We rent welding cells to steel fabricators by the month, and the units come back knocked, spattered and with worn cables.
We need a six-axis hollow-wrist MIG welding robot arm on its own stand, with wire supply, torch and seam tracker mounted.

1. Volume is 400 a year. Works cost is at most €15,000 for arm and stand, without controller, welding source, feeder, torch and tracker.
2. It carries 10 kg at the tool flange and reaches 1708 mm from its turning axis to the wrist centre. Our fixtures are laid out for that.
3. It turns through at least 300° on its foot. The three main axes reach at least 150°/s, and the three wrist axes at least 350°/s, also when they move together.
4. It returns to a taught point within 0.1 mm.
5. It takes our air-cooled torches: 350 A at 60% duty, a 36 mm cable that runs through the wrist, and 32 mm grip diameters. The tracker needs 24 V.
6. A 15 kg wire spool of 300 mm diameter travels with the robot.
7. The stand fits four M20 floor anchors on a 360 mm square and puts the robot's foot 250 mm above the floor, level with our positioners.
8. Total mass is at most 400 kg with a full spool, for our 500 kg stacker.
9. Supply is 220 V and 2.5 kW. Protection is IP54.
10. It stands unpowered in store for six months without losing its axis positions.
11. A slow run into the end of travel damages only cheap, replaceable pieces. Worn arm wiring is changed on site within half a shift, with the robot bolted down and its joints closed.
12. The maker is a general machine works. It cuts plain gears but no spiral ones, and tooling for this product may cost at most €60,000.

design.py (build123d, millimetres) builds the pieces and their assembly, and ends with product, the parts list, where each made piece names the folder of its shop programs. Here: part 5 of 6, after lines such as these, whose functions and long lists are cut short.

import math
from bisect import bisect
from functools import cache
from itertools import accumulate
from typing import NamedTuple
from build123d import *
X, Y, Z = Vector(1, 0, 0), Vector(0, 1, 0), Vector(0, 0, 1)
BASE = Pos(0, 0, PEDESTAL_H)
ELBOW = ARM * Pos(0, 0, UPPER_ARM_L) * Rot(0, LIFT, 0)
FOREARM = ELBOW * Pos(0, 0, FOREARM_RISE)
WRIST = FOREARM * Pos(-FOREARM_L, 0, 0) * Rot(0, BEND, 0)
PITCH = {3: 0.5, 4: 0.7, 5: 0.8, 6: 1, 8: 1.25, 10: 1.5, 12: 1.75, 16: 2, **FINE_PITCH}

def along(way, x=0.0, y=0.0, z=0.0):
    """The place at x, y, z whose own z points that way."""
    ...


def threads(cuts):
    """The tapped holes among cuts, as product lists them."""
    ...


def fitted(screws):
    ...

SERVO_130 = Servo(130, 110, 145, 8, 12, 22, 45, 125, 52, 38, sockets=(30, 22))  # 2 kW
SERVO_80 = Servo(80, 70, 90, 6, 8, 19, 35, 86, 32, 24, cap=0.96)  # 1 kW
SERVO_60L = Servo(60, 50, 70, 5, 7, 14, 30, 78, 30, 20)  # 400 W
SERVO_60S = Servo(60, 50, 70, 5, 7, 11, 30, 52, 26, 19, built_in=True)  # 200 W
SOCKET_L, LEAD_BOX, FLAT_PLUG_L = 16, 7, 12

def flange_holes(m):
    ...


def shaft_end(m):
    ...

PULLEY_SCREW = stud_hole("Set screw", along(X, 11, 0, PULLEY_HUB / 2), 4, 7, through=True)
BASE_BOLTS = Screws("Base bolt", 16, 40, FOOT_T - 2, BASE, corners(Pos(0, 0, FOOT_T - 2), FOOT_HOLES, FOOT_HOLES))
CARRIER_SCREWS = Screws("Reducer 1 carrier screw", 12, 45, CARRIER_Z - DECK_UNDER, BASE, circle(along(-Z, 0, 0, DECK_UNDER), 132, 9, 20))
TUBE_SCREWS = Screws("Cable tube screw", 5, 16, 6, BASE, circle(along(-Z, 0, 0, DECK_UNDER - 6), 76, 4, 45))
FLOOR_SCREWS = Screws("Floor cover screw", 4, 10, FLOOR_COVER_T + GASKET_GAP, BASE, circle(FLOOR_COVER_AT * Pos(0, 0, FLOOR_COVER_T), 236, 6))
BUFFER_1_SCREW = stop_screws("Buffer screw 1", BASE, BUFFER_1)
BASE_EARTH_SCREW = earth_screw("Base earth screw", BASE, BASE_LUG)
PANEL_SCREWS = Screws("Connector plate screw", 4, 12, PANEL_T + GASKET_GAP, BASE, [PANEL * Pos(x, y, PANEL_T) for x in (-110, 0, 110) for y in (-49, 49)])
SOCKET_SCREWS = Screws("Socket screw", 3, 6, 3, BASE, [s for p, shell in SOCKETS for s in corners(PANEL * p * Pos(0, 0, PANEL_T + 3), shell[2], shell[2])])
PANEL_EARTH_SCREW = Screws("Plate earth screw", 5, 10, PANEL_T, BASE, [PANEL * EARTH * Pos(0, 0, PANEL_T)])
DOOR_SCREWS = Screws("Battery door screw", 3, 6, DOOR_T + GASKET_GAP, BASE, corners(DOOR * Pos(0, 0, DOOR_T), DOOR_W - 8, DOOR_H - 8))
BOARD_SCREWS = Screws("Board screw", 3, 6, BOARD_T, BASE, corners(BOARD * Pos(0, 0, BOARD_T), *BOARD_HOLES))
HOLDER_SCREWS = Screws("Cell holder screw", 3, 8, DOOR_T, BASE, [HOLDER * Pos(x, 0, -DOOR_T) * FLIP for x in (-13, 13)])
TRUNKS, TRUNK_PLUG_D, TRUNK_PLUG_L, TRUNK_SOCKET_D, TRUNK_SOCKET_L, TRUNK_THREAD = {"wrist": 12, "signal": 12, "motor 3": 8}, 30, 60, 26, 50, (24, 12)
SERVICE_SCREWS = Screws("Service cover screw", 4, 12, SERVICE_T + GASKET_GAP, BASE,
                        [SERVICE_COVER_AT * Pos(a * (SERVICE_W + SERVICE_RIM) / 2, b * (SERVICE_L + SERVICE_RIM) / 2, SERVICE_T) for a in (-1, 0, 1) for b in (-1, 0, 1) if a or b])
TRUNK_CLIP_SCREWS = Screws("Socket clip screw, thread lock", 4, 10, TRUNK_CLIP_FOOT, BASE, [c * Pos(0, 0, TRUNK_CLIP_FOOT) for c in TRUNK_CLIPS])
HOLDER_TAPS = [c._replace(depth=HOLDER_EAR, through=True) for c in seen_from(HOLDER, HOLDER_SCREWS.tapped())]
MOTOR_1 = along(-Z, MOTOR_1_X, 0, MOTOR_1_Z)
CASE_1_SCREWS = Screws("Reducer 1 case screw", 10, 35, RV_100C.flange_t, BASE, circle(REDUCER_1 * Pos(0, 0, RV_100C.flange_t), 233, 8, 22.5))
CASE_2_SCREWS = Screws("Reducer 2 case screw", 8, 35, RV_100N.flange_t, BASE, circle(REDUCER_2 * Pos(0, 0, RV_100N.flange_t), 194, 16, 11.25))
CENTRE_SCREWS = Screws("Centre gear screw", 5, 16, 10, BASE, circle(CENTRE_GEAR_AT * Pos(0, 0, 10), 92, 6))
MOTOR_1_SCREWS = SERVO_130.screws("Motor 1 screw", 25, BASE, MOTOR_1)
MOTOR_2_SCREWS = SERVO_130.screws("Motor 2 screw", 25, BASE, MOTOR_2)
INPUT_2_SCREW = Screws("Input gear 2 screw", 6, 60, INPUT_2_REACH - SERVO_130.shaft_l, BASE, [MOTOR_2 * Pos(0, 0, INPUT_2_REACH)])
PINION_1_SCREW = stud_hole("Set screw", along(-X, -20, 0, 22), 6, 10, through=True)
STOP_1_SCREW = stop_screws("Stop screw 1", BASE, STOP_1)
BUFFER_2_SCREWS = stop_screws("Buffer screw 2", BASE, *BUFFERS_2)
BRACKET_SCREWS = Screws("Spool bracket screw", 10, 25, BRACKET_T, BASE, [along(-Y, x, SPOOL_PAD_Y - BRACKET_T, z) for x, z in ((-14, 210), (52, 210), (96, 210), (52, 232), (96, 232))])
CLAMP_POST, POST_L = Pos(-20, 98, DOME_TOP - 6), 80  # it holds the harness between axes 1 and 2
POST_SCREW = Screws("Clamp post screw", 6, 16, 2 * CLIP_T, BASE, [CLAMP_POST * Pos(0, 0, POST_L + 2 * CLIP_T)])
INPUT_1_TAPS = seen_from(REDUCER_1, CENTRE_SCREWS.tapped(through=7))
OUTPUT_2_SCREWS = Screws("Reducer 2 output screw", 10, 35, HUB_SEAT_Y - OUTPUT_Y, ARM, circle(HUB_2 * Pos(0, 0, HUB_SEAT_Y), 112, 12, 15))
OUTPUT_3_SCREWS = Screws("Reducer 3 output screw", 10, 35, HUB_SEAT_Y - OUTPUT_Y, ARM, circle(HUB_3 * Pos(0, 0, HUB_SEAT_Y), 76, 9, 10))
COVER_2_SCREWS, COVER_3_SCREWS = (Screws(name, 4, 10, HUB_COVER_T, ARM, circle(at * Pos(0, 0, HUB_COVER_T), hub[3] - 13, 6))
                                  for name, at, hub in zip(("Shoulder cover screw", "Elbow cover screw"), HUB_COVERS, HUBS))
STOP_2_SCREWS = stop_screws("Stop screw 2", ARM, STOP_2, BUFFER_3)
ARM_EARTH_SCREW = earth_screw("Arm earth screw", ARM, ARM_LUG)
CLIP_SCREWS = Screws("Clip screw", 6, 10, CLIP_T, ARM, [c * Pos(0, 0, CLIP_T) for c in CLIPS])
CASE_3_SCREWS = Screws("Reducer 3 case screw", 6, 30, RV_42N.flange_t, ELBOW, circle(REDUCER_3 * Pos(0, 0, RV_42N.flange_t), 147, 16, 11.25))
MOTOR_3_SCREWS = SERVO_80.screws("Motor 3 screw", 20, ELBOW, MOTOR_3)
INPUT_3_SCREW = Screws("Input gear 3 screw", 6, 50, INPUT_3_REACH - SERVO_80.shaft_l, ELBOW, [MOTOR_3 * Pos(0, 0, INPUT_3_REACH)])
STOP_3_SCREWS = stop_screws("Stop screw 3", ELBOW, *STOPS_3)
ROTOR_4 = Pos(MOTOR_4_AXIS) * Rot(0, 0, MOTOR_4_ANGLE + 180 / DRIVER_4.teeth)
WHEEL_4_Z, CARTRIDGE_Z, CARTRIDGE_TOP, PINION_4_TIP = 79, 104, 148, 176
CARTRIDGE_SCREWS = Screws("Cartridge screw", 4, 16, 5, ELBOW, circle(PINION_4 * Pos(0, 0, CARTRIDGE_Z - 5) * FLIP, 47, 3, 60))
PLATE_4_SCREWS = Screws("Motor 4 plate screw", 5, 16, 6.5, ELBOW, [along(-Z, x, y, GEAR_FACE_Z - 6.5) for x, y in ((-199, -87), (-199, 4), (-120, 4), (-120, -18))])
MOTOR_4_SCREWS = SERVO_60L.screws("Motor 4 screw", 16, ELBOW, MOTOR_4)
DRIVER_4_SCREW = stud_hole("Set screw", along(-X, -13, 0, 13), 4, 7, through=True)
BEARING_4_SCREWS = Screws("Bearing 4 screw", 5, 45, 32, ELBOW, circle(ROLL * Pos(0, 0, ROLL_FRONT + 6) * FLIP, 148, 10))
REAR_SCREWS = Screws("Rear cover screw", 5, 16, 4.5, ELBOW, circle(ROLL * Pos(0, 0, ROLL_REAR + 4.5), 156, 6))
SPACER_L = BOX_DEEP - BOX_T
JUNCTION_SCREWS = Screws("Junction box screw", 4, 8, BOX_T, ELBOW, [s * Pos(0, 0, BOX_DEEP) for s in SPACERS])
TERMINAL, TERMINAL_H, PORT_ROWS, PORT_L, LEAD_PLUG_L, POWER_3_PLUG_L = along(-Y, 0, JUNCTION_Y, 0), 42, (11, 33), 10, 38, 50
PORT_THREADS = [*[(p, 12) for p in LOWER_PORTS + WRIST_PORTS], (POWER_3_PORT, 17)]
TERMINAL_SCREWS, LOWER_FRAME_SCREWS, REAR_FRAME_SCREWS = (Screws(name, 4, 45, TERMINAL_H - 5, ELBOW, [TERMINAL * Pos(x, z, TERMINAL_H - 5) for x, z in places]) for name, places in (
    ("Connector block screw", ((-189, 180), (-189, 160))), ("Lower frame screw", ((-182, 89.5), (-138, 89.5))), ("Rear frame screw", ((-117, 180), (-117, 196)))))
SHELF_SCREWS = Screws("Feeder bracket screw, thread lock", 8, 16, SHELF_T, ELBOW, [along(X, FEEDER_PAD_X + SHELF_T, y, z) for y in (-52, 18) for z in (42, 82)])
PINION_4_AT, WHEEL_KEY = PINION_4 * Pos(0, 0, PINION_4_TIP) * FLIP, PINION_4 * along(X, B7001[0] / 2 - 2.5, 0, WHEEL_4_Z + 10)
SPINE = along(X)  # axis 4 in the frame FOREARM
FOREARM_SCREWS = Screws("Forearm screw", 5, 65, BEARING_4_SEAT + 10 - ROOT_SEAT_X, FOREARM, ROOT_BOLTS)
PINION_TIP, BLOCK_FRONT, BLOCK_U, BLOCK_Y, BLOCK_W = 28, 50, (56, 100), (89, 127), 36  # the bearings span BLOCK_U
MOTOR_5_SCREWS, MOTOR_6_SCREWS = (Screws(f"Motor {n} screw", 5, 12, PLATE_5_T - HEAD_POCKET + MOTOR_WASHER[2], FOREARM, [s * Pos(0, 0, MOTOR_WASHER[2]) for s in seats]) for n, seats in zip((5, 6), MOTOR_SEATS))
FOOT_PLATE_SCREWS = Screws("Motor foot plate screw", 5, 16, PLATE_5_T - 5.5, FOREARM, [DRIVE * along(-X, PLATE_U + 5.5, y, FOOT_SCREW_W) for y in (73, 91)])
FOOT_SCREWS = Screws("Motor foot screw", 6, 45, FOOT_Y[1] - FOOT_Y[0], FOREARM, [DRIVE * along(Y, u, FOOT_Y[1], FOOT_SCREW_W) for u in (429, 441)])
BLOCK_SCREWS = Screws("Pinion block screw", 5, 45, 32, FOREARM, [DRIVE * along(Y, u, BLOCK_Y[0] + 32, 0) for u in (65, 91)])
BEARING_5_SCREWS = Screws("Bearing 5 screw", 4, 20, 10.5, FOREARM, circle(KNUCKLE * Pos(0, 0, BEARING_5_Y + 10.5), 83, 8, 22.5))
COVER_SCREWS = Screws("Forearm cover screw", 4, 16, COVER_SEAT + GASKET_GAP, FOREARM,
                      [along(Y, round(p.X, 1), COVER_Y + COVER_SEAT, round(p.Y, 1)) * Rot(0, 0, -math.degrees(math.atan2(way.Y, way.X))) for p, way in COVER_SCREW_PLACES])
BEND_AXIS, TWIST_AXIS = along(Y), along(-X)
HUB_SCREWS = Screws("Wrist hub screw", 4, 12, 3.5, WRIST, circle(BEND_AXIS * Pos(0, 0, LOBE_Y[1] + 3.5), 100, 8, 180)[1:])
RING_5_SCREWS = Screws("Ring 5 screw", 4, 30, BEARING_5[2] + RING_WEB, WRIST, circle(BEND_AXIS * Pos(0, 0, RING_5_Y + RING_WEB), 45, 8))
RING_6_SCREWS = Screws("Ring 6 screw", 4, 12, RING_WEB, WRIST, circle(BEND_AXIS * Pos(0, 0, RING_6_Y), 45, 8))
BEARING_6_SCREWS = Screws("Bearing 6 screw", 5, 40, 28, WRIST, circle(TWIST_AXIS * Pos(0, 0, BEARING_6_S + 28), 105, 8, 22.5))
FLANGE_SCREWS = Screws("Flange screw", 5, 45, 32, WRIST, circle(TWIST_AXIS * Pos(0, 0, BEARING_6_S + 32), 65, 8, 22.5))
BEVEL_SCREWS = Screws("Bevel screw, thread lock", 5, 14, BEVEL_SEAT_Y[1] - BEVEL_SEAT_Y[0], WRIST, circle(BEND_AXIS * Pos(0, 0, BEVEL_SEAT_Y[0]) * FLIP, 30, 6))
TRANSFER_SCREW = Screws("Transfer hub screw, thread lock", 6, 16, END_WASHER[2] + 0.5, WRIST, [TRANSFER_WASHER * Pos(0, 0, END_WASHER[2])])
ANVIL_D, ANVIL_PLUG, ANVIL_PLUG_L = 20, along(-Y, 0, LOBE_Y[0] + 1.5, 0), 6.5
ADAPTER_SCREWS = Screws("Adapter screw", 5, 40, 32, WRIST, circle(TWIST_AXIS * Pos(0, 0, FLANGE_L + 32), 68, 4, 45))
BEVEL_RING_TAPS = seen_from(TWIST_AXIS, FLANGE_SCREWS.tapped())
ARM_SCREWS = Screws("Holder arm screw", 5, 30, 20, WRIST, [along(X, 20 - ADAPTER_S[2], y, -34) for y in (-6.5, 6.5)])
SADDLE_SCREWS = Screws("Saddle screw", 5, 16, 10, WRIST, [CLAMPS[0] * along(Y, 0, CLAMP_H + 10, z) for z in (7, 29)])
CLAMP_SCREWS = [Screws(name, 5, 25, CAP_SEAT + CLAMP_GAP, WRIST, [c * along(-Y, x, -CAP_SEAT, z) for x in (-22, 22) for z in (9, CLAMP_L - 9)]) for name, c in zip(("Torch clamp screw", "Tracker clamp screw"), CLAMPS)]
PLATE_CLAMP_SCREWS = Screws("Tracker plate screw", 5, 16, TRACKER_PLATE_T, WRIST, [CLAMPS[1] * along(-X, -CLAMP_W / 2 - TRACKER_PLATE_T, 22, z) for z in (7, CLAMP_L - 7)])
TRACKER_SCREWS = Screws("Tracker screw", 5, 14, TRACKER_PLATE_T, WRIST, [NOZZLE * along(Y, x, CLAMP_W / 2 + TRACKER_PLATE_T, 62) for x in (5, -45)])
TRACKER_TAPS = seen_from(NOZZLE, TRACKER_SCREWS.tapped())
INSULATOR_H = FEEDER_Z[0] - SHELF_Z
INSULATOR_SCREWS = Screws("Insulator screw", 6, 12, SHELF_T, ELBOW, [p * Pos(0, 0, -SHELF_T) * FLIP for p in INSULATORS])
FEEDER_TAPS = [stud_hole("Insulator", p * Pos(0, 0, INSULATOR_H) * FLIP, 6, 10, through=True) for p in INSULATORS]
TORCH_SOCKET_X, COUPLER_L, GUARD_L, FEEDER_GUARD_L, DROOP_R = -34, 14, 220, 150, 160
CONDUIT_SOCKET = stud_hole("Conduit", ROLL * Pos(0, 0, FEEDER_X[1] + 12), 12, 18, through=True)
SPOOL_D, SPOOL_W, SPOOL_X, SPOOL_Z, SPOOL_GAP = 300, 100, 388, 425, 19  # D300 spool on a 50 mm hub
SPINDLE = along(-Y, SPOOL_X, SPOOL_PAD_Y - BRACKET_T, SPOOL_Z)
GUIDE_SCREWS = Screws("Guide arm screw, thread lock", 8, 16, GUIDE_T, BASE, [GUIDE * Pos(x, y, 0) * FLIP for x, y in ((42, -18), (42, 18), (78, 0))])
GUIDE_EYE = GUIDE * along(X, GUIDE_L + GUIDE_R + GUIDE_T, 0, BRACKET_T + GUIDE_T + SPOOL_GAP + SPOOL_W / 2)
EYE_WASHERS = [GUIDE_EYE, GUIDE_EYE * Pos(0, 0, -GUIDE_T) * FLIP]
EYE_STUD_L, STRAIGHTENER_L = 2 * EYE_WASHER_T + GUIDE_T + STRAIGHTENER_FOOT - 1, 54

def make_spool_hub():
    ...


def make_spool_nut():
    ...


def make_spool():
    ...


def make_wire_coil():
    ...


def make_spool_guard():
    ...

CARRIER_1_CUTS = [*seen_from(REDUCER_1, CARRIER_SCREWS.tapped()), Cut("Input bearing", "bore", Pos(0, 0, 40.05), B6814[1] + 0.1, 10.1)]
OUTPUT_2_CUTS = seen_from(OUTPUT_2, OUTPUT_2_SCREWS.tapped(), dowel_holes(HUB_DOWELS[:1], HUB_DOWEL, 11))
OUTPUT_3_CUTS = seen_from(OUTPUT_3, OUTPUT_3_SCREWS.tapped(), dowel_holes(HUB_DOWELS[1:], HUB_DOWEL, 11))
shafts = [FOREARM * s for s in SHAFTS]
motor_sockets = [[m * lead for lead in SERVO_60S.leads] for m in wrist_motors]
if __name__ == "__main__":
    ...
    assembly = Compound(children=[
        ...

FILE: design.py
        BASE * SPINDLE * make_spool_guard(),  # Spool guard-1
        BASE * SPINDLE * make_spool_hub(),  # Spool hub-1
        BASE * SPINDLE * Pos(0, 0, SPOOL_GAP) * make_spool(),  # Spool-1
        BASE * SPINDLE * Pos(0, 0, SPOOL_GAP + 6) * make_wire_coil(),  # Wire coil-1
        BASE * SPINDLE * Pos(0, 0, SPOOL_GAP + SPOOL_W) * make_spool_nut(),  # Spool nut-1
        *fitted(BASE_BOLTS),  # Base bolt
        *fitted(CARRIER_SCREWS),  # Reducer 1 carrier screw
        *fitted(TUBE_SCREWS),  # Cable tube screw
        *fitted(FLOOR_SCREWS),  # Floor cover screw
        *fitted(SERVICE_SCREWS),  # Service cover screw
        *fitted(TRUNK_CLIP_SCREWS),  # Socket clip screw, thread lock
        *fitted(PANEL_SCREWS),  # Connector plate screw
        *fitted(SOCKET_SCREWS),  # Socket screw
        *fitted(DOOR_SCREWS),  # Battery door screw
        *fitted(BOARD_SCREWS),  # Board screw
        *fitted(HOLDER_SCREWS),  # Cell holder screw
        *fitted(BUFFER_1_SCREW),  # Buffer screw 1
        *fitted(BASE_EARTH_SCREW),  # Base earth screw
        *fitted(PANEL_EARTH_SCREW),  # Plate earth screw
        *fitted(CASE_1_SCREWS),  # Reducer 1 case screw
        *fitted(CASE_2_SCREWS),  # Reducer 2 case screw
        *fitted(MOTOR_1_SCREWS),  # Motor 1 screw
        *fitted(MOTOR_2_SCREWS),  # Motor 2 screw
        *fitted(STOP_1_SCREW),  # Stop screw 1
        *fitted(BUFFER_2_SCREWS),  # Buffer screw 2
        *fitted(BRACKET_SCREWS),  # Spool bracket screw
        *fitted(POST_SCREW),  # Clamp post screw
        *fitted(GUIDE_SCREWS),  # Guide arm screw, thread lock
        *fitted(CENTRE_SCREWS),  # Centre gear screw
        *fitted(INPUT_2_SCREW),  # Input gear 2 screw
        *fitted(INPUT_3_SCREW),  # Input gear 3 screw
        *fitted(OUTPUT_2_SCREWS),  # Reducer 2 output screw
        *fitted(OUTPUT_3_SCREWS),  # Reducer 3 output screw

        *fitted(COVER_2_SCREWS),  # Shoulder cover screw
        *fitted(COVER_3_SCREWS),  # Elbow cover screw
        *fitted(STOP_2_SCREWS),  # Stop screw 2
        *fitted(CLIP_SCREWS),  # Clip screw
        *fitted(ARM_EARTH_SCREW),  # Arm earth screw
        *fitted(CASE_3_SCREWS),  # Reducer 3 case screw
        *fitted(MOTOR_3_SCREWS),  # Motor 3 screw
        *fitted(STOP_3_SCREWS),  # Stop screw 3
        *fitted(CARTRIDGE_SCREWS),  # Cartridge screw
        *fitted(PLATE_4_SCREWS),  # Motor 4 plate screw
        *fitted(MOTOR_4_SCREWS),  # Motor 4 screw
        *fitted(BEARING_4_SCREWS),  # Bearing 4 screw
        *fitted(REAR_SCREWS),  # Rear cover screw
        *fitted(JUNCTION_SCREWS),  # Junction box screw
        *fitted(TERMINAL_SCREWS),  # Connector block screw
        *fitted(LOWER_FRAME_SCREWS),  # Lower frame screw
        *fitted(REAR_FRAME_SCREWS),  # Rear frame screw
        *fitted(SHELF_SCREWS),  # Feeder bracket screw, thread lock
        *fitted(INSULATOR_SCREWS),  # Insulator screw
        *fitted(FOREARM_SCREWS),  # Forearm screw
        *fitted(MOTOR_5_SCREWS),  # Motor 5 screw
        *fitted(MOTOR_6_SCREWS),  # Motor 6 screw
        *fitted(FOOT_PLATE_SCREWS),  # Motor foot plate screw
        *fitted(FOOT_SCREWS),  # Motor foot screw
        *fitted(BLOCK_SCREWS),  # Pinion block screw
        *fitted(BEARING_5_SCREWS),  # Bearing 5 screw
        *fitted(COVER_SCREWS),  # Forearm cover screw
        *fitted(HUB_SCREWS),  # Wrist hub screw
        *fitted(RING_5_SCREWS),  # Ring 5 screw
        *fitted(BEARING_6_SCREWS),  # Bearing 6 screw
        *fitted(RING_6_SCREWS),  # Ring 6 screw
        *fitted(BEVEL_SCREWS),  # Bevel screw, thread lock
        *fitted(TRANSFER_SCREW),  # Transfer hub screw, thread lock
        *fitted(FLANGE_SCREWS),  # Flange screw
        *fitted(ADAPTER_SCREWS),  # Adapter screw
        *fitted(ARM_SCREWS),  # Holder arm screw
        *fitted(SADDLE_SCREWS),  # Saddle screw
        *fitted(CLAMP_SCREWS[0]),  # Torch clamp screw
        *fitted(CLAMP_SCREWS[1]),  # Tracker clamp screw
        *fitted(PLATE_CLAMP_SCREWS),  # Tracker plate screw
        *fitted(TRACKER_SCREWS),  # Tracker screw
    ])

    # Screws are class 12.9. Screws, set screws and nuts that turn with a shaft, carry a joint, or whose holes open into a grease room
    # are set in medium thread lock, which also seals them.
    SCREWS = {
        "base": [BASE_BOLTS, CARRIER_SCREWS, TUBE_SCREWS, FLOOR_SCREWS, SERVICE_SCREWS, TRUNK_CLIP_SCREWS, PANEL_SCREWS, SOCKET_SCREWS, DOOR_SCREWS, BOARD_SCREWS, HOLDER_SCREWS, BUFFER_1_SCREW, BASE_EARTH_SCREW, PANEL_EARTH_SCREW],
        "turntable": [CASE_1_SCREWS, CASE_2_SCREWS, MOTOR_1_SCREWS, MOTOR_2_SCREWS, STOP_1_SCREW, BUFFER_2_SCREWS, BRACKET_SCREWS, GUIDE_SCREWS, POST_SCREW],
        "centre gear": [CENTRE_SCREWS], "rotor 2": [INPUT_2_SCREW], "rotor 3": [INPUT_3_SCREW],
        "upper arm": [OUTPUT_2_SCREWS, OUTPUT_3_SCREWS, COVER_2_SCREWS, COVER_3_SCREWS, STOP_2_SCREWS, CLIP_SCREWS, ARM_EARTH_SCREW],
        "elbow": [CASE_3_SCREWS, MOTOR_3_SCREWS, STOP_3_SCREWS, CARTRIDGE_SCREWS, PLATE_4_SCREWS, MOTOR_4_SCREWS, BEARING_4_SCREWS, REAR_SCREWS, JUNCTION_SCREWS, TERMINAL_SCREWS,
                  LOWER_FRAME_SCREWS, REAR_FRAME_SCREWS, SHELF_SCREWS, INSULATOR_SCREWS],
        "forearm": [FOREARM_SCREWS, MOTOR_5_SCREWS, MOTOR_6_SCREWS, FOOT_PLATE_SCREWS, FOOT_SCREWS, BLOCK_SCREWS, BEARING_5_SCREWS, COVER_SCREWS],
        "wrist": [HUB_SCREWS, RING_5_SCREWS, BEARING_6_SCREWS],
        "transfer": [RING_6_SCREWS, BEVEL_SCREWS, TRANSFER_SCREW],
        "flange": [FLANGE_SCREWS, ADAPTER_SCREWS, ARM_SCREWS, SADDLE_SCREWS, *CLAMP_SCREWS, PLATE_CLAMP_SCREWS, TRACKER_SCREWS]}

    YELLOW, BLACK, DARK = "#f2b01a paint", "#1c1c1e paint", "#26262a plastic"

    def n(*names):
        """Copies by name: "Key" is Key-1, "Key#12" are Key-1 and Key-2."""
        out = []
        for name in names:
            piece, _, numbers = name.partition("#")
            out += [f"{piece}-{k}" for k in (numbers or "1")]
        return out

    def made(name, material, finish):
        return {name: {"folder": name.lower().replace(" ", "_"), "material": material, "finish": finish}}

    def bought(name, what, finish=None, grams=None, material=None, **more):
        return {name: {"bought": what, **{k: v for k, v in dict(finish=finish, grams=grams, material=material).items() if v}, **more}}

    def thread(male, d, z0, z1, pitch=0.0):
        return [{"male": male, "d": d, "pitch": pitch or PITCH[d], "from": [0, 0, z0], "to": [0, 0, z1]}]

    def motor(name, m, what, grams, body=BLACK, cap=DARK):
        power, signal = [[{"male": True, "d": d, "pitch": 1.5, "from": list((at * Pos(0, 0, 4)).position), "to": list((at * Pos(0, 0, SOCKET_L)).position)}] for d, at in zip(m.sockets, m.leads)] or ([], [])
        return {**bought(f"{name} stator", what, body, round(0.52 * grams), "aluminium 6063-T6", threads=threads(flange_holes(m))), **bought(f"{name} brake", what, body, round(0.22 * grams), "steel C45", threads=power),
                **bought(f"{name} encoder", what, cap, round(0.04 * grams), "aluminium A380", threads=signal), **bought(f"{name} rotor", what, "steel", round(0.22 * grams), "steel C45", threads=threads(shaft_end(m)))}

    def motor_plugs(power, encoder, shell):
        nuts = [thread(False, d, 0, SOCKET_L - 4, 1.5) for d in SERVO_130.sockets]
        return {**bought(power, f"keyed motor power and brake plug, {shell}, 7 poles, 500 V 35 A", BLACK, 120, "zinc", threads=nuts[0]),
                **bought(encoder, f"keyed encoder plug, {shell}, 7 poles, shielded", BLACK, 70, "zinc", threads=nuts[1])}

    def seal(name, size):
        return bought(name, f"rotary shaft lip seal {size}, FKM", "#4a2c22 rubber", material="rubber FKM")

    def unit(what, material, *parts):
        """The parts of one bought unit that are of one material: (piece, finish, grams, threads)."""
        return {k: v for name, finish, grams, *tapped in parts for k, v in bought(name, what, finish, grams, material, **({"threads": tapped[0]} if tapped else {})).items()}

    STEEL, GEAR_STEEL, ALLOY, SHEET = "steel C45", "alloy steel 42CrMo4", "aluminium 6061-T6", "mild steel S235"
    CASE_STEEL, RING_STEEL = "case-hardening steel 16MnCr5", "bearing steel 100Cr6"
    TORCH, SENSOR, FEEDER = "robot MIG torch 350 A at 60% duty, air-cooled, 24 degree neck, cable with an endlessly turning coupling", "laser seam tracking sensor 24 V", "robot wire feeder, four rolls, 24 V 80 W geared motor, gas valve"
    SPOOL_HOLDER, WIRE = "spool holder 50 mm with friction brake and clear guard", "welding wire ER70S-6 1.2 mm, 15 kg on a D300 spool"
    FEEDER_END, SPOOL_END = (f"wire conduit coupling M12 with swivel and bend guard, {long} long" for long in (FEEDER_GUARD_L, GUARD_L))
    pieces = {
        **made("Pedestal foot", SHEET, BLACK), **made("Pedestal column", SHEET, BLACK), **made("Pedestal top", SHEET, BLACK),
        **made("Base", "cast iron", BLACK), **made("Floor cover", SHEET, BLACK), **made("Cable tube", STEEL, "blackened steel"),
        **made("Connector gasket", "rubber NBR", "black rubber"), **made("Connector plate", SHEET, BLACK), **made("Battery door", SHEET, BLACK), **made("Encoder battery board", "FR4", "#1f6b3a plastic"),
        **made("Turntable", "ductile iron", YELLOW), **made("Centre gear", CASE_STEEL, "steel"), **made("Axis 1 pinion", CASE_STEEL, "steel"), **made("Stop block", STEEL, "zinc steel"),
        **made("Upper arm", "ductile iron", YELLOW), **made("Shoulder cover", "aluminium 5052-H32", YELLOW), **made("Elbow cover", "aluminium 5052-H32", YELLOW),
        **made("Elbow housing", "aluminium A356", YELLOW), **made("Motor 4 plate", ALLOY, YELLOW), **made("Pinion cartridge", STEEL, "steel"),
        **made("Axis 4 wheel", CASE_STEEL, "steel"), **made("Axis 4 driver gear", CASE_STEEL, "steel"), **made("Hollow shaft", GEAR_STEEL, "blackened steel"), **made("Cable liner", "acetal (POM)", "black plastic"),
        **made("Seal ring", ALLOY, "aluminium"), **made("Rear cover", ALLOY, YELLOW), **made("Junction box", "steel DC01", BLACK),
        **made("Forearm", "aluminium A356", YELLOW), **made("Forearm cover", "aluminium A356", YELLOW), **made("Forearm gasket", "rubber NBR", "black rubber"),
        **made("Wrist motor plate", ALLOY, "aluminium"), **made("Motor foot", ALLOY, "aluminium"), **made("Pinion block", ALLOY, "aluminium"), **made("Drive shaft", STEEL, "steel"), **made("Pinion block seal", "rubber NBR", "black rubber"),
        **made("Wrist housing", "aluminium A356", YELLOW), **made("Wrist hub", GEAR_STEEL, YELLOW), **made("Transfer shaft", GEAR_STEEL, "steel"), **made("Transfer hub", GEAR_STEEL, "steel"),
        **made("Bearing cover", ALLOY, BLACK), **made("Tool flange", GEAR_STEEL, "blackened steel"), **made("Flange bush", "acetal (POM)", "black plastic"),
        **made("Torch adapter", ALLOY, "aluminium"), **made("Holder arm", ALLOY, "aluminium"), **made("Clamp saddle", ALLOY, "aluminium"), **made("Clamp cap", ALLOY, "aluminium"), **made("Tracker plate", "aluminium 5052-H32", "aluminium"),
        **made("Feeder bracket", SHEET, BLACK), **made("Spool bracket", SHEET, BLACK), **made("Guide arm", SHEET, BLACK),
        **made("Floor gasket", "rubber NBR", "black rubber"), **made("Service gasket", "rubber NBR", "black rubber"), **made("Service cover", SHEET, BLACK),
        **made("Tube seal", "rubber NBR", "black rubber"),
        **made("Door gasket", "rubber NBR", "black rubber"), **made("Cartridge spacer", STEEL, "steel"), **made("Pinion spacer", STEEL, "steel"), **made("Transfer spacer", STEEL, "steel"),

        **motor("Main motor", SERVO_130, "AC servo motor 130 frame, 220 V 2 kW, 7.7 N m rated, 23 N m peak, 4500 rpm, brake 24 V 12 N m, 17-bit absolute encoder", 8400),
        **motor("Motor 3", SERVO_80, "AC servo motor 80 frame, 220 V 1 kW, 3.2 N m rated, 9.6 N m peak, 5000 rpm, brake 24 V 4 N m, 17-bit absolute encoder", 3600, "#5c5650 paint", "#8c8c88 paint"),
        **motor("Motor 4", SERVO_60L, "AC servo motor 60 frame, 220 V 400 W, 1.27 N m rated, 3.8 N m peak, 5000 rpm, brake 24 V 1.5 N m, 17-bit absolute encoder", 1600, cap="#6c6c68 paint"),
        **motor("Wrist motor", SERVO_60S, "AC servo motor 60 frame, 220 V 200 W, 0.64 N m rated, 1.9 N m peak, 5000 rpm, brake 24 V 1.3 N m, 17-bit absolute encoder, tapped flange, two sockets", 1150),
        **unit("hollow cycloidal reducer RV-100C, 36.75:1, 980 N m, with angular contact main bearings for 2450 N m, 4900 at peak", CASE_STEEL,
               ("Reducer 1 case", "blackened steel", 7400), ("Reducer 1 carrier", "steel", 11300, threads(CARRIER_1_CUTS)), ("Reducer 1 input", "steel", 800, threads(INPUT_1_TAPS))),
        **unit("cycloidal reducer RV-100N, 141:1, 1000 N m, with angular contact main bearings", CASE_STEEL,
               ("Reducer 2 case", "blackened steel", 4700), ("Reducer 2 output", "steel", 8300, threads(OUTPUT_2_CUTS)), ("Reducer 2 input gear", "steel", 330)),
        **unit("cycloidal reducer RV-42N, 126:1, 412 N m, with angular contact main bearings", CASE_STEEL,
               ("Reducer 3 case", "blackened steel", 2100), ("Reducer 3 output", "steel", 4200, threads(OUTPUT_3_CUTS)), ("Reducer 3 input gear", "steel", 150)),
        **unit("hypoid reducer set 40:1, lapped ring 132 and pinion", CASE_STEEL, ("Hypoid ring 4", "steel", 1100), ("Hypoid pinion 4", "steel", 110, thread(True, 10, PINION_4_TIP - WHEEL_4_Z - 1, PINION_4_TIP - WHEEL_4_Z + 6, 0.75))),
        **unit("hypoid reducer set 30:1, lapped ring 96 and pinion", CASE_STEEL, ("Wrist hypoid ring", "steel", 260), ("Wrist hypoid pinion", "steel", 60, thread(True, 10, BLOCK_U[1] - 1 - PINION_TIP, BLOCK_U[1] + 7 - PINION_TIP, 0.75))),
        **unit("bevel reducer set 1.2:1, module 2, 35 and 42 teeth", CASE_STEEL, ("Bevel pinion", "steel", 260), ("Bevel ring", "steel", 520, threads(BEVEL_RING_TAPS))),
        **unit("crossed roller bearing 80x165x22, size RU124, plain holes in both rings", RING_STEEL, ("Axis 4 bearing outer ring", "steel", 1500), ("Axis 4 bearing inner ring", "steel", 1110)),
        **unit("crossed roller bearing 35x95x15, size RU66, plain holes in the inner ring", RING_STEEL, ("Axis 5 bearing outer ring", "steel", 360), ("Axis 5 bearing inner ring", "steel", 260)),
        **unit("crossed roller bearing 55x120x15, size RU85, plain holes in both rings", RING_STEEL, ("Axis 6 bearing outer ring", "steel", 620), ("Axis 6 bearing inner ring", "steel", 380)),
        **unit("angular contact ball bearing 7001 AC, 12x28x8, sealed", RING_STEEL, ("Cartridge bearing outer ring", "steel", 15), ("Cartridge bearing inner ring", "steel", 7)),
        **unit("angular contact ball bearing 7000 AC, 10x26x8, sealed", RING_STEEL, ("Pinion bearing outer ring", "steel", 13), ("Pinion bearing inner ring", "steel", 6)),
        **unit("ball bearing 6814, 70x90x10", RING_STEEL, ("Centre bearing outer ring", "steel", 85), ("Centre bearing inner ring", "steel", 50)),
        **{f"{use} bearing {ring} ring": {"bought": f"BEARING {size}"} for use, size in (("Shaft", 6000), ("Bevel", 6003), ("Transfer", 6903)) for ring in ("outer", "inner")},
        **seal("Axis 1 lip seal", "60x75x8"), **seal("Axis 4 front lip seal", "110x130x12"), **seal("Axis 4 rear lip seal", "80x100x10"), **seal("Axis 5 lip seal", "55x68x8"), **seal("Axis 6 lip seal", "80x92x7"),
        **seal("Axis 6 rear lip seal", "55x63x5"), **seal("Pinion lip seal", "13x26x5"),
        **bought("Reducer 1 O-ring", "ORING 195x2.5"), **bought("Reducer 2 O-ring", "ORING 175x2.5"), **bought("Reducer 3 O-ring", "ORING 132x2.5"), **bought("Rear cover O-ring", "ORING 136x2.5"),
        **bought("Seal ring O-ring", "ORING 161x2.5"), **bought("Cable tube O-ring", "ORING 60x1.5"), **bought("Wrist hub O-ring", "ORING 82x1.5"),
        **bought("Main motor O-ring", "ORING 110x2"), **bought("Motor 3 O-ring", "ORING 70x1"), **bought("Motor 4 O-ring", "ORING 50x1"),
        **{k: v for name, teeth in (("Motor pulley", 20), ("Axis 5 pulley", 40), ("Axis 6 pulley", 22)) for k, v in bought(name, f"timing pulley 3GT, {teeth} teeth, 9 wide", "aluminium", material=ALLOY, threads=threads([PULLEY_SCREW])).items()},
        **bought("Axis 5 belt", "toothed belt 3GT, 3 mm pitch, 192 long, 9 wide", "black rubber", material="rubber CR"), **bought("Axis 6 belt", "toothed belt 3GT, 3 mm pitch, 324 long, 9 wide", "black rubber", material="rubber CR"),
        **bought("Shaft coupling", "rigid clamp coupling 24 x 36, bores 8 and 10, four M3 screws, 15 N m", "blackened steel", 105, STEEL),
        **bought("Base dowel", "ISO2338 12x32"), **bought("Hub dowel", "ISO2338 8x20"), **bought("Plate dowel", "ISO2338 5x16"), **bought("Root dowel", "ISO2338 5x60"), **bought("Flange dowel", "ISO2338 5x12"),
        **bought("Block dowel", "ISO2338 4x12"), **bought("Foot dowel", "ISO2338 4x12"), **bought("Holder dowel", "ISO2338 4x12"), **bought("Torch pin", "ISO2338 4x14"),
        **bought("Pinion set screw", "ISO4026 M6x8"), **bought("Driver set screw", "ISO4026 M4x6"), **bought("Pulley set screw", "ISO4026 M4x6"), **bought("Liner set screw", "ISO4026 M4x6"),
        **bought("Pinion nut", "ISO4035 M10x0.75"), **bought("Gas fitting nut", "ISO4035 M12"), **bought("Spindle nut", "ISO4032 M16"),
        **bought("Motor washer", "ISO7089 M5"), **bought("Earth nut", "ISO4032 M5"), **bought("Earth lug", "toothed earth ring terminal M5, 2.5 mm2", "zinc steel", 2, "copper"),
        **bought("Key", "parallel key DIN 6885 A 5x5x20", "steel", material=STEEL), **bought("Wheel key", "parallel key DIN 6885 A 4x4x12", "steel", material=STEEL), **bought("Pulley key", "parallel key DIN 6885 A 3x3x16", "steel", material=STEEL),
        **bought("End washer", "washer DIN 440 M6, 22 x 2", "zinc steel", material=STEEL), **bought("Board standoff", "STANDOFF M3x8"),
        **bought("Buffer sleeve", "polyurethane rubber sleeve 25 x 34 x 16, 90 Shore A", "black rubber", material="rubber"), **bought("Blanking plug", "ribbed blanking plug for an 8 mm hole", "black rubber", material="rubber NBR"),
        **bought("Lead grommet", "split sleeve grommet 6 x 9 x 20", "black rubber", material="rubber NBR"), **bought("Tube guard", "push-in cable bush for a 56 mm bore", "black rubber", material="TPE"),
        **bought("Lower cable frame", "split cable entry frame with strain relief, nine inserts", "black plastic", 40, "PA6-GF30 V0"), **bought("Rear cable frame", "split cable entry frame with strain relief, four inserts", "black plastic", 25, "PA6-GF30 V0"),
        **bought("Wrist plug", "blanking plug M20 x 1.5 with hex socket and captive O-ring", "zinc steel", material=STEEL, threads=thread(True, ANVIL_D, 0, -ANVIL_PLUG_L)),
        **bought("Grease plug", "flanged screw plug M8 with captive sealing ring", "zinc steel", material=STEEL, threads=thread(True, 8, 0, -7)),
        **bought("Cable clip", "rubber-lined P-clip 18", "zinc steel", 12, "steel DC01"), **bought("Harness clip", "rubber-lined P-clip 30", "zinc steel", 20, "steel DC01"),
        **bought("Clamp post", "hexagon spacer M6 x 80, male and female", "zinc steel", material=STEEL, threads=thread(True, 6, 0, -12) + thread(False, 6, POST_L, POST_L - 15)),
        **bought("Box spacer", "hexagon spacer M4 x 45, male and female", "zinc steel", material=STEEL, threads=thread(True, 4, 0, -8) + thread(False, 4, SPACER_L, SPACER_L - 10)),
        **bought("Connector block", "potted distributor block, IP67, keyed sockets: one M17 of 4 poles 630 V 20 A, one M12 of 4 poles 630 V 12 A, two M12 of 6 poles 630 V 8 A, six M12 of 8 poles shielded",
                 "black plastic", 240, "PA6-GF30 V0", threads=[{"male": True, "d": d, "pitch": 1, "from": list(p.position), "to": list((p * Pos(0, 0, PORT_L)).position)} for p, d in PORT_THREADS]),
        **bought("Lead plug", "keyed M12 crimp plug for a 6 mm lead, IP67, coded and rated as its socket", "black plastic", 22, "PA6-GF30 V0", threads=thread(False, 12, 0, PORT_L, 1)),
        **bought("Motor 3 power plug", "keyed M17 crimp plug, IP67, 4 poles 630 V 20 A", "black plastic", 40, "PA6-GF30 V0", threads=thread(False, 17, 0, PORT_L, 1)),
        **bought("Trunk socket", "keyed round cable socket, shell 16, 350 V, with the insert of its trunk: 19 poles of 13 A, 26 poles shielded, or 4 poles of 23 A", "black plastic", 35, "PA6-GF30 V0",
                 threads=thread(True, TRUNK_THREAD[0], 0, TRUNK_THREAD[1], 1.5)),
        **bought("Trunk plug", "keyed round crimp plug, shell 16, 30 across, coded and rated as its socket", "black plastic", 40, "PA6-GF30 V0", threads=thread(False, TRUNK_THREAD[0], 0, TRUNK_THREAD[1], 1.5)),
        **bought("Socket clip", "snap-in pipe clip 26", "black plastic", 4, "PA6"),
        **bought("Motor 5 plug", "keyed latching servo motor plug, IP65, lead to the right", "black plastic", 6, "PBT-GF30 V0"), **bought("Motor 6 plug", "keyed latching servo motor plug, IP65, lead to the left", "black plastic", 6, "PBT-GF30 V0"),
        **bought("Power socket", "flange socket with gasket, backshell and cable gland, shell 32, 500 V, 7 poles of 35 A and 28 of 13 A", "#4c5246 paint", 180, "zinc"), **bought("Signal socket", "flange socket with gasket, backshell and cable gland, shell 20, 41 poles, shielded", "#4c5246 paint", 80, "zinc"),
        **bought("Welding socket", "welding cable socket 70 mm2, 400 A, insulated flange, backshell and cable gland", DARK, 140, "bakelite"),
        **bought("Gas fitting", "bulkhead fitting M12, push-in grip for 6 mm tube inside, 8 mm hose tail outside", "brass", material="brass C360", threads=thread(True, 12, 0, -16)),
        **motor_plugs("Power plug", "Encoder plug", "straight"), **motor_plugs("Angled power plug", "Angled encoder plug", "right-angle"),
        **bought("Cell holder", "holder for one AA cell, with lead and plug", "black plastic", 7, "PP", threads=threads(HOLDER_TAPS)), **bought("Encoder cell", "lithium cell ER14505, 3.6 V 2.4 Ah", "#7a2a8c plastic", 18),
        **unit(TORCH, "brass C360", ("Torch body", "brass", 700)), **unit(TORCH, "silicone", ("Torch boot", "black rubber", 90), ("Torch neck sleeve", "black rubber", 7)), **unit(TORCH, "copper", ("Gas nozzle", "#8c8068 paint", 80)),
        **unit(TORCH, "bakelite", ("Torch insulating sleeve", "black plastic", 30), ("Torch neck nut", "#77756e plastic", 70), ("Nozzle insulator", "black plastic", 40)),
        **unit(SENSOR, ALLOY, ("Seam tracker", "#b52a2e paint", 650, threads(TRACKER_TAPS))), **unit(SENSOR, "copper", ("Spatter shield", "#6e6040 paint", 60)), **unit(SENSOR, "PA6", ("Tracker plug", "black plastic", 20)),
        **unit(FEEDER, "steel DC01", ("Feeder case", "#263a6e paint", 2200, threads(FEEDER_TAPS)), ("Feeder roll drive", BLACK, 4300, threads([CONDUIT_SOCKET]))),
        **unit(FEEDER, "PC", ("Feeder panel", "#6a6a6e plastic", 60), ("Feeder knob", DARK, 20)),
        **bought("Wire straightener", "three-roll wire straightener, 0.8 to 1.6 mm, M12 foot", "zinc steel", 180, STEEL, threads=thread(False, 12, 0, 10)),
        **bought("Feeder insulator", "standoff insulator M6 x 20", "#d8d8d0 plastic", 18, "bakelite", threads=thread(False, 6, 0, 10) + thread(True, 6, INSULATOR_H, INSULATOR_H + 8)),
        **unit(FEEDER_END, STEEL, ("Feeder conduit coupling", "zinc steel", 45, thread(True, 12, 0, -16))), **unit(FEEDER_END, "PA6", ("Feeder conduit end", DARK, 55)),
        **unit(SPOOL_END, STEEL, ("Spool conduit coupling", "zinc steel", 50, thread(True, 12, 0, -EYE_STUD_L))), **unit(SPOOL_END, "PA6", ("Spool conduit end", DARK, 60)),
        **bought("Insulating washer", "insulating shoulder washer for M12 in an 18 mm hole, 30 x 4", "#5a4630 plastic", 4, "phenolic laminate"),
        **unit(SPOOL_HOLDER, STEEL, ("Spool spindle", "zinc steel", 520, thread(True, 16, -4, -26))), **unit(SPOOL_HOLDER, "PC", ("Spool guard", "clear", 450)),
        **unit(SPOOL_HOLDER, "PA6", ("Spool hub", DARK, 260, thread(True, 50, SPOOL_GAP + SPOOL_W - 2, SPOOL_GAP + SPOOL_W + 14, 3))),
        **bought("Spool nut", "spool hub nut M50", DARK, 40, "PA6", threads=thread(False, 50, 0, 14, 3)),
        **unit(WIRE, "PS", ("Spool", "#dcd6c0 plastic", 750)), **unit(WIRE, SHEET, ("Wire coil", "copper", 15000)),
        **{s.name: {"bought": f"ISO4762 M{s.size}x{s.length}"} for sets in SCREWS.values() for s in sets}}

    def servo(name, k="1"):
        return n(*[f"{name} {part}#{k}" for part in ("stator", "brake", "encoder")])

    def grease(*numbers):
        return [f"Grease plug-{k}" for k in numbers]

    wrist_grease, forearm_grease = grease(9, 10), grease(11, 12)
    lower_plugs, rear_plugs = n("Lead plug#12345", "Motor 3 power plug"), n("Lead plug#6789")
    feeder = n("Feeder case", "Feeder roll drive", "Feeder panel", "Feeder knob")
    bodies = {
        "base": n("Base"),
        "turntable": [*n("Turntable", "Reducer 1 case", "Reducer 1 O-ring", "Axis 1 lip seal", "Angled power plug", "Angled encoder plug", "Power plug", "Encoder plug", "Main motor O-ring#12",
                         "Reducer 2 case", "Reducer 2 O-ring", "Stop block#167", "Buffer sleeve#23", "Grease plug#1234", "Blanking plug#567", "Centre bearing outer ring", "Clamp post", "Harness clip#12",
                         "Tube seal", "Spool bracket", "Guide arm", "Insulating washer#12", "Spool conduit coupling", "Spool conduit end", "Wire straightener", "Spool spindle", "Spindle nut", "Spool guard"), *servo("Main motor", "12")],
        "centre gear": n("Centre gear", "Reducer 1 input", "Centre bearing inner ring"),
        "rotor 1": n("Main motor rotor", "Axis 1 pinion", "Pinion set screw"),
        "rotor 2": n("Main motor rotor#2", "Reducer 2 input gear"),
        "spool": n("Spool hub", "Spool", "Wire coil", "Spool nut"),
        "upper arm": n("Upper arm", "Reducer 2 output", "Reducer 3 output", "Hub dowel#12", "Shoulder cover", "Elbow cover", "Cable clip#123", "Harness clip#34", "Stop block#28", "Buffer sleeve#4", "Earth lug#3") + grease(14, 15),
        "rotor 3": n("Motor 3 rotor", "Reducer 3 input gear"),
        "elbow": [*n("Elbow housing", "Reducer 3 case", "Reducer 3 O-ring", "Stop block#34", "Grease plug#5678", "Motor 4 plate", "Plate dowel#12", "Pinion cartridge", "Cartridge bearing outer ring#12", "Axis 4 bearing outer ring",
                     "Seal ring", "Axis 4 front lip seal", "Rear cover", "Axis 4 rear lip seal", "Rear cover O-ring", "Seal ring O-ring", "Motor 3 O-ring", "Motor 4 O-ring",
                     "Junction box", "Lower cable frame", "Rear cable frame", "Box spacer#1234", "Connector block",
                     "Feeder bracket", "Feeder insulator#1234", "Feeder conduit coupling", "Feeder conduit end"), *feeder, *lower_plugs, *rear_plugs, *grease(16, 17), *servo("Motor 3"), *servo("Motor 4")],
        "rotor 4": n("Motor 4 rotor", "Axis 4 driver gear", "Driver set screw"),
        "pinion 4": n("Hypoid pinion 4", "Wheel key", "Axis 4 wheel", "Cartridge bearing inner ring#12", "Cartridge spacer", "Pinion nut"),
        "forearm": [*n("Forearm", "Axis 4 bearing inner ring", "Hypoid ring 4", "Hollow shaft", "Cable liner", "Forearm gasket", "Forearm cover", "Wrist motor plate", "Motor foot", "Axis 5 belt", "Axis 6 belt",
                       "Pinion block", "Block dowel#12", "Pinion bearing outer ring#1234", "Shaft bearing outer ring#12", "Axis 5 bearing outer ring", "Axis 5 lip seal",
                       "Motor washer#12345678", "Liner set screw#12", "Lead grommet#1234", "Root dowel", "Foot dowel#1234", "Motor 5 plug#12", "Motor 6 plug#12", "Pinion block seal", "Pinion lip seal#12"), *forearm_grease, *servo("Wrist motor", "12")],
        "rotor 5": n("Wrist motor rotor", "Motor pulley", "Pulley set screw"),
        "rotor 6": n("Wrist motor rotor#2", "Motor pulley#2", "Pulley set screw#2"),
        "shaft 5": n("Drive shaft", "Axis 5 pulley", "Pulley key", "Pulley set screw#3", "Shaft coupling", "Wrist hypoid pinion", "Pinion nut#2", "Pinion bearing inner ring#12", "Pinion spacer", "Shaft bearing inner ring"),
        "shaft 6": n("Drive shaft#2", "Axis 6 pulley", "Pulley key#2", "Pulley set screw#4", "Shaft coupling#2", "Wrist hypoid pinion#2", "Pinion nut#3", "Pinion bearing inner ring#34", "Pinion spacer#2", "Shaft bearing inner ring#2"),
        "wrist": n("Wrist housing", "Wrist plug", "Wrist hub", "Wrist hub O-ring", "Axis 5 bearing inner ring", "Wrist hypoid ring", "Bevel bearing outer ring", "Transfer bearing outer ring", "Axis 6 bearing outer ring", "Bearing cover", "Axis 6 lip seal", "Axis 6 rear lip seal") + wrist_grease,
        "transfer": n("Transfer shaft", "Transfer spacer", "Bevel bearing inner ring", "Transfer bearing inner ring", "Key", "End washer", "Transfer hub", "Wrist hypoid ring#2", "Bevel pinion"),
        "flange": n("Tool flange", "Flange dowel", "Holder dowel#1234", "Torch pin#12", "Flange bush", "Bevel ring", "Axis 6 bearing inner ring", "Torch adapter", "Holder arm", "Clamp saddle#12", "Clamp cap#12", "Torch body", "Torch boot", "Torch insulating sleeve",
                    "Torch neck nut", "Torch neck sleeve", "Nozzle insulator", "Gas nozzle", "Tracker plate", "Seam tracker", "Spatter shield", "Tracker plug#12")}
    for name, sets in SCREWS.items():
        bodies[name] += [copy for s in sets for copy in s.copies]

    def point(place):
        return [round(v, 4) for v in place.position]

    def way(place, sign=1.0):
        return [round(sign * v, 6) for v in Plane(place).z_dir]

    def hinge(name, on, moves, place, travel=None, now=0, **more):
        return {"name": name, "type": "hinge", "on": on, "moves": moves, "at": point(place), "axis": way(place), **({"range": [end - now for end in travel]} if travel else {}), **more}

    def put(names, place=None, travel=0.0, sign=1.0):
        """A step of assembly: it comes from where the z of place points."""
        return {"put": names, **({"from": way(place, sign), "travel": travel} if place else {})}

    def screw(s, travel=0.0):
        return put(s.copies, s.frame * s.seats[0], travel or s.length + 5)

    def group(name, steps, place, travel, sign=1.0):
        return [{"group": name, "steps": steps}, put([f"@{name}"], place, travel, sign)]

    def bearing(use, k):
        return n(f"{use} bearing outer ring#{k}", f"{use} bearing inner ring#{k}")

    def stretched(name):
        return {"put": n(name), "in_place": "opened"}

    def whole(name, k="1"):
        return servo(name, k) + n(f"{name} rotor#{k}")

    UP, RIGHT, BACK, OUT, RUN = BASE, along(Y), FOREARM * SPINE, WRIST * TWIST_AXIS, shafts[0]
    RISE, TOP = ELBOW, WRIST * along(Z)

    turntable_steps = [
        put(n("Turntable")), put(n("Axis 1 lip seal"), UP, 70, -1),
        *group("reducer 1", [put(n("Reducer 1 case", "Reducer 1 carrier", "Reducer 1 input")), stretched("Reducer 1 O-ring"), put(n("Centre gear"), UP, 20), screw(CENTRE_SCREWS), put(bearing("Centre", 1), UP, 15)], UP, 60, -1),
        screw(CASE_1_SCREWS, 80), put(n("Stop block"), UP, 30, -1), screw(STOP_1_SCREW), put(n("Grease plug#12"), UP, 20), put(n("Blanking plug#567"), UP, 20),
        put(n("Clamp post"), UP, 20), put(n("Harness clip"), UP, 20), put(n("Harness clip#2"), UP, 20), screw(POST_SCREW)]
    base_steps = [
        put(n("Base")), put(n("Stop block#5"), UP, 30), screw(BUFFER_1_SCREW), put(n("Buffer sleeve"), UP, 25), put(n("Blanking plug#1234"), UP, 70), put(grease(13), along(X), 15),
        {"put": n("Socket clip#123"), "path": [[0, 0, 30], [0, 40, 0], [0, 0, 95]]}, screw(TRUNK_CLIP_SCREWS, 120),
        *group("turntable", turntable_steps, UP, 90), screw(CARRIER_SCREWS, 140), put(n("Earth lug#2"), UP, 110, -1), screw(BASE_EARTH_SCREW, 120),
        *group("cable tube", [put(n("Cable tube")), stretched("Cable tube O-ring"), put(n("Tube guard#2"), UP, 20, -1)], UP, 260, -1), screw(TUBE_SCREWS, 130), put(n("Tube guard"), UP, 20)]

    panel_steps = [
        put(n("Connector gasket"), RIGHT, 20),
        *group("connector plate", [put(n("Connector plate")), put(n("Power socket", "Signal socket", "Welding socket", "Gas fitting"), RIGHT, 60), screw(SOCKET_SCREWS, 30), put(n("Gas fitting nut"), RIGHT, 40, -1),
                                   screw(PANEL_EARTH_SCREW), put(n("Earth lug"), RIGHT, 30, -1), put(n("Earth nut"), RIGHT, 30, -1)], RIGHT, 60), screw(PANEL_SCREWS), put(n("Door gasket"), RIGHT, 20),
        *group("battery door", [put(n("Battery door")), put(n("Board standoff#1234"), RIGHT, 15), put(n("Encoder battery board", "Cell holder"), RIGHT, 25, -1), screw(BOARD_SCREWS), screw(HOLDER_SCREWS),
                                put(n("Encoder cell"), RIGHT, 25, -1)], RIGHT, 50), screw(DOOR_SCREWS)]
    shoulder_steps = [
        *group("motor 1", [put(whole("Main motor")), stretched("Main motor O-ring"), put(n("Axis 1 pinion"), UP, 50, -1), put(n("Pinion set screw"), BASE * MOTOR_1 * PINION_1_SCREW.at, 20)], UP, 400), screw(MOTOR_1_SCREWS, 250),
        *group("reducer 2", [put(n("Reducer 2 case", "Reducer 2 output")), stretched("Reducer 2 O-ring")], RIGHT, 200), screw(CASE_2_SCREWS, 60), put(n("Grease plug#34"), RIGHT, 25, -1),
        *group("motor 2", [put(whole("Main motor", "2")), stretched("Main motor O-ring#2"), put(n("Reducer 2 input gear"), RIGHT, 50), screw(INPUT_2_SCREW)], RIGHT, 220, -1), screw(MOTOR_2_SCREWS, 250),
        put(n("Angled power plug", "Angled encoder plug"), RIGHT, 30, -1), put(n("Power plug", "Encoder plug"), UP, 30, -1),
        put(n("Stop block#67"), RIGHT, 40), screw(BUFFER_2_SCREWS, 45), put(n("Buffer sleeve#23"), RIGHT, 40), put(n("Hub dowel"), RIGHT, 25),
        *group("upper arm", [put(n("Upper arm")), put(n("Stop block#28"), RIGHT, 35, -1), screw(STOP_2_SCREWS), put(n("Buffer sleeve#4"), RIGHT, 25, -1), put(n("Cable clip#123", "Harness clip#34"), RIGHT, 20), screw(CLIP_SCREWS)], RIGHT, 150),
        screw(OUTPUT_2_SCREWS, 100), put(grease(14), RIGHT, 70), put(n("Earth lug#3"), RIGHT, 70), screw(ARM_EARTH_SCREW, 80), put(n("Shoulder cover"), RIGHT, 20), screw(COVER_2_SCREWS)]
    wrist_steps = [  # flange, bearing and bevel ring are screwed together on the bench, where their holes can be seen
        put(n("Wrist housing")), put(wrist_grease, RIGHT, 15, -1), put(n("Axis 6 rear lip seal"), OUT, 50),
        *group("wrist hub", [put(n("Wrist hub")), stretched("Wrist hub O-ring"), put(bearing("Bevel", 1), RIGHT, 20, -1), put(n("Transfer spacer"), RIGHT, 45), put(bearing("Transfer", 1), RIGHT, 20),
                             *group("transfer shaft", [put(n("Transfer shaft")), put(n("Bevel pinion"), RIGHT, 20, -1), screw(BEVEL_SCREWS, 25)], RIGHT, 80, -1)], RIGHT, 50), screw(HUB_SCREWS),
        *group("tool flange", [put(n("Tool flange")), put(n("Flange dowel"), OUT, 15), put(bearing("Axis 6", 1), OUT, 65, -1), put(n("Bevel ring"), OUT, 50, -1), screw(FLANGE_SCREWS, 60)], OUT, 60),
        *group("bearing cover", [put(n("Bearing cover")), put(n("Axis 6 lip seal"), OUT, 15)], OUT, 45), screw(BEARING_6_SCREWS, 55)]
    module_steps = [  # each motor is pulled along its slots until its belt is taut, and then screwed tight
        put(n("Wrist motor plate")), *group("motor foot", [put(n("Motor foot")), put(n("Foot dowel#34"), RUN, 15, -1)], RUN, 20), screw(FOOT_PLATE_SCREWS, 30), put(bearing("Shaft", 1), RUN, 20, -1), put(bearing("Shaft", 2), RUN, 20, -1),
        *[step for k, axis in (("1", 5), ("2", 6)) for step in (
            *group(f"motor {axis}", [put(whole("Wrist motor", k)), put(n(f"Motor {axis} plug#12"), motor_sockets[0][0], 15), put(n(f"Motor pulley#{k}"), RUN, 30, -1), put(n(f"Pulley set screw#{k}"), RIGHT, 10)], RUN, 50),
            *group(f"shaft {axis}", [put(n(f"Drive shaft#{k}")), put(n(f"Pulley key#{k}"), RIGHT, 10), put(n(f"Axis {axis} pulley"), RUN, 35), put(n(f"Shaft coupling#{k}"), RUN, 25, -1)], RUN, 40, -1),
            {"put": n(f"Axis {axis} belt"), "in_place": "wound"}, put(n("Motor washer#" + ("1234" if axis == 5 else "5678")), RUN, 35, -1), screw(MOTOR_5_SCREWS if axis == 5 else MOTOR_6_SCREWS, 40))]]
    block_steps = [
        put(n("Pinion block")), stretched("Pinion block seal"), put(bearing("Pinion", 1), RUN, 20, -1), put(bearing("Pinion", 3), RUN, 20, -1), put(n("Pinion lip seal#12"), RUN, 15, -1),
        put(n("Pinion spacer#12"), RUN, 45), put(bearing("Pinion", 2), RUN, 15), put(bearing("Pinion", 4), RUN, 15), put(n("Wrist hypoid pinion#12"), RUN, 85, -1), put(n("Pinion nut#23"), RUN, 30)]
    forearm_steps = [
        put(n("Forearm")), put(n("Lead grommet#1234"), BACK, 35), put(n("Axis 5 lip seal"), RIGHT, 60), put(bearing("Axis 5", 1), RIGHT, 50), screw(BEARING_5_SCREWS, 55),
        *group("wrist", wrist_steps, RIGHT, 90, -1), put(n("Wrist hypoid ring"), RIGHT, 40), screw(RING_5_SCREWS, 60), put(n("Block dowel#12", "Foot dowel#12"), RIGHT, 65),
        {"group": "wrist drive", "steps": module_steps}, {"put": ["@wrist drive"], "path": [[0, 14, 0], way(FOREARM * Rot(0, -1, 0) * SPINE, -50), [0, 160, 0]]}, screw(FOOT_SCREWS, 70),
        {"group": "pinion block", "steps": block_steps}, {**put(["@pinion block"], RIGHT, 50), "aside": {copy: way(RUN, 19) for copy in n("Drive shaft#12", "Shaft coupling#12")}}, screw(BLOCK_SCREWS, 55), put(n("Pulley set screw#34"), RIGHT, 15),
        put(n("Key"), WRIST * along(X), 6),
        *group("outer ring", [put(n("Transfer hub")), put(n("Wrist hypoid ring#2"), RIGHT, 15), screw(RING_6_SCREWS)], RIGHT, 40), put(n("Wrist plug"), RIGHT, 15, -1), put(n("End washer"), RIGHT, 20), screw(TRANSFER_SCREW, 30),
        put(n("Forearm gasket"), RIGHT, 30), put(n("Forearm cover"), RIGHT, 30), screw(COVER_SCREWS, 35), put(forearm_grease, RIGHT, 15)]
    elbow_steps = [
        put(n("Elbow housing")), *group("reducer 3", [put(n("Reducer 3 case", "Reducer 3 output")), stretched("Reducer 3 O-ring")], RIGHT, 100), screw(CASE_3_SCREWS, 50), put(n("Hub dowel#2"), RIGHT, 25),
        put(n("Stop block#34"), RIGHT, 50), screw(STOP_3_SCREWS, 50), put(n("Grease plug#56"), RIGHT, 110, -1), put(grease(16), RIGHT, 15),
        *group("motor 3", [put(whole("Motor 3")), stretched("Motor 3 O-ring"), put(n("Reducer 3 input gear"), RIGHT, 40), screw(INPUT_3_SCREW)], RIGHT, 170, -1), screw(MOTOR_3_SCREWS, 190),
        put(n("Axis 4 bearing outer ring", "Axis 4 bearing inner ring"), BACK, 50, -1), *group("seal ring", [put(n("Seal ring")), stretched("Seal ring O-ring"), put(n("Axis 4 front lip seal"), BACK, 20, -1)], BACK, 25, -1), screw(BEARING_4_SCREWS, 60),
        *group("hollow shaft", [put(n("Hollow shaft")), put(n("Root dowel"), BACK, 65, -1)], BACK, 160, -1), put(n("Hypoid ring 4"), BACK, 120), *group("forearm", forearm_steps, BACK, 20, -1), screw(FOREARM_SCREWS, 170),
        *group("cartridge", [put(n("Pinion cartridge")), put(bearing("Cartridge", 1), RISE, 15, -1), put(n("Cartridge spacer"), RISE, 50), put(bearing("Cartridge", 2), RISE, 15), put(n("Hypoid pinion 4"), RISE, 90), put(n("Wheel key"), ELBOW * WHEEL_KEY, 10)], RISE, 120, -1), screw(CARTRIDGE_SCREWS, 55),
        put(n("Axis 4 wheel"), RISE, 40, -1), put(n("Pinion nut"), RISE, 20, -1), put(n("Plate dowel#12"), RISE, 20, -1), put(n("Motor 4 plate"), RISE, 30, -1), screw(PLATE_4_SCREWS, 30), put(grease(17), RISE, 15, -1),
        *group("motor 4", [put(whole("Motor 4")), stretched("Motor 4 O-ring"), put(n("Axis 4 driver gear"), RISE, 35), put(n("Driver set screw"), ELBOW * ROTOR_4 * DRIVER_4_SCREW.at, 12)], RISE, 50, -1), screw(MOTOR_4_SCREWS, 150),
        *group("rear cover", [put(n("Rear cover")), put(n("Axis 4 rear lip seal", "Grease plug#78"), BACK, 20), stretched("Rear cover O-ring")], BACK, 35), screw(REAR_SCREWS, 30),
        put(n("Cable liner"), BACK, 190), put(n("Liner set screw"), RIGHT, 15), put(n("Liner set screw#2"), RIGHT, 15, -1)]
    harness_steps = [
        *group("connector block", [put(n("Connector block")), put(lower_plugs, RISE, 15, -1), put(rear_plugs, BACK, 15)], RIGHT, 50, -1), screw(TERMINAL_SCREWS),
        put(n("Box spacer#1234", "Lower cable frame", "Rear cable frame"), RIGHT, 50, -1), screw(LOWER_FRAME_SCREWS), screw(REAR_FRAME_SCREWS), put(n("Junction box"), RIGHT, 55, -1), screw(JUNCTION_SCREWS),
        *[step for k in "123" for step in ({"group": f"trunk {k}", "steps": [put(n(f"Trunk socket#{k}")), put(n(f"Trunk plug#{k}"), RIGHT, 20, -1)]},
                                           {"put": [f"@trunk {k}"], "path": [[0, 0, 30], [0, 77, 0], [0, 0, 80]]})],
        put(n("Service gasket"), UP, 15), put(n("Service cover"), UP, 15), screw(SERVICE_SCREWS), put(n("Tube seal"), UP, 20)]
    torch = n("Torch body", "Torch boot", "Torch insulating sleeve", "Torch neck nut", "Torch neck sleeve", "Nozzle insulator", "Gas nozzle")
    dress_steps = [
        put(n("Feeder bracket"), BACK, 30), screw(SHELF_SCREWS, 40),
        *group("feeder", [put(feeder), put(n("Feeder insulator#1234"), RISE, 15, -1), put(n("Feeder conduit coupling", "Feeder conduit end"), BACK, 25)], RISE, 220), screw(INSULATOR_SCREWS, 40),
        *group("spool bracket", [put(n("Spool bracket")), put(n("Guide arm"), RIGHT, 150), screw(GUIDE_SCREWS), *[put(n(f"Insulating washer#{k + 1}"), BASE * w, 15) for k, w in enumerate(EYE_WASHERS)],
                                 put(n("Spool conduit coupling", "Spool conduit end"), BASE * GUIDE_EYE, 35), put(n("Wire straightener"), BASE * GUIDE_EYE, 25, -1),
                                 put(n("Spool spindle", "Spool guard", "Spool hub"), RIGHT, 40, -1), put(n("Spindle nut"), RIGHT, 30)], RIGHT, 60, -1), screw(BRACKET_SCREWS),
        put(n("Spool", "Wire coil"), RIGHT, 130, -1), put(n("Spool nut"), RIGHT, 25, -1),
        put(n("Flange bush"), OUT, 90), *group("torch holder", [put(n("Torch adapter")), put(n("Holder dowel#12"), OUT, 15), put(n("Holder arm"), OUT, 20), screw(ARM_SCREWS, 60), put(n("Holder dowel#34"), TOP, 15)], OUT, 20), screw(ADAPTER_SCREWS, 60),
        *group("torch saddle", [put(n("Clamp saddle")), put(n("Torch pin"), TOP, 20, -1)], TOP, 60), screw(SADDLE_SCREWS, 35), put(torch, TOP, 90), put(n("Clamp cap"), TOP, 30), screw(CLAMP_SCREWS[0], 45),
        *group("tracker saddle", [put(n("Clamp saddle#2")), put(n("Torch pin#2"), TOP, 20)], TOP, 30), put(n("Clamp cap#2"), TOP, 30, -1), screw(CLAMP_SCREWS[1], 45),
        *group("tracker", [put(n("Seam tracker", "Spatter shield", "Tracker plug#12")), put(n("Tracker plate"), RIGHT, 15), screw(TRACKER_SCREWS)], RIGHT, 90), screw(PLATE_CLAMP_SCREWS)]
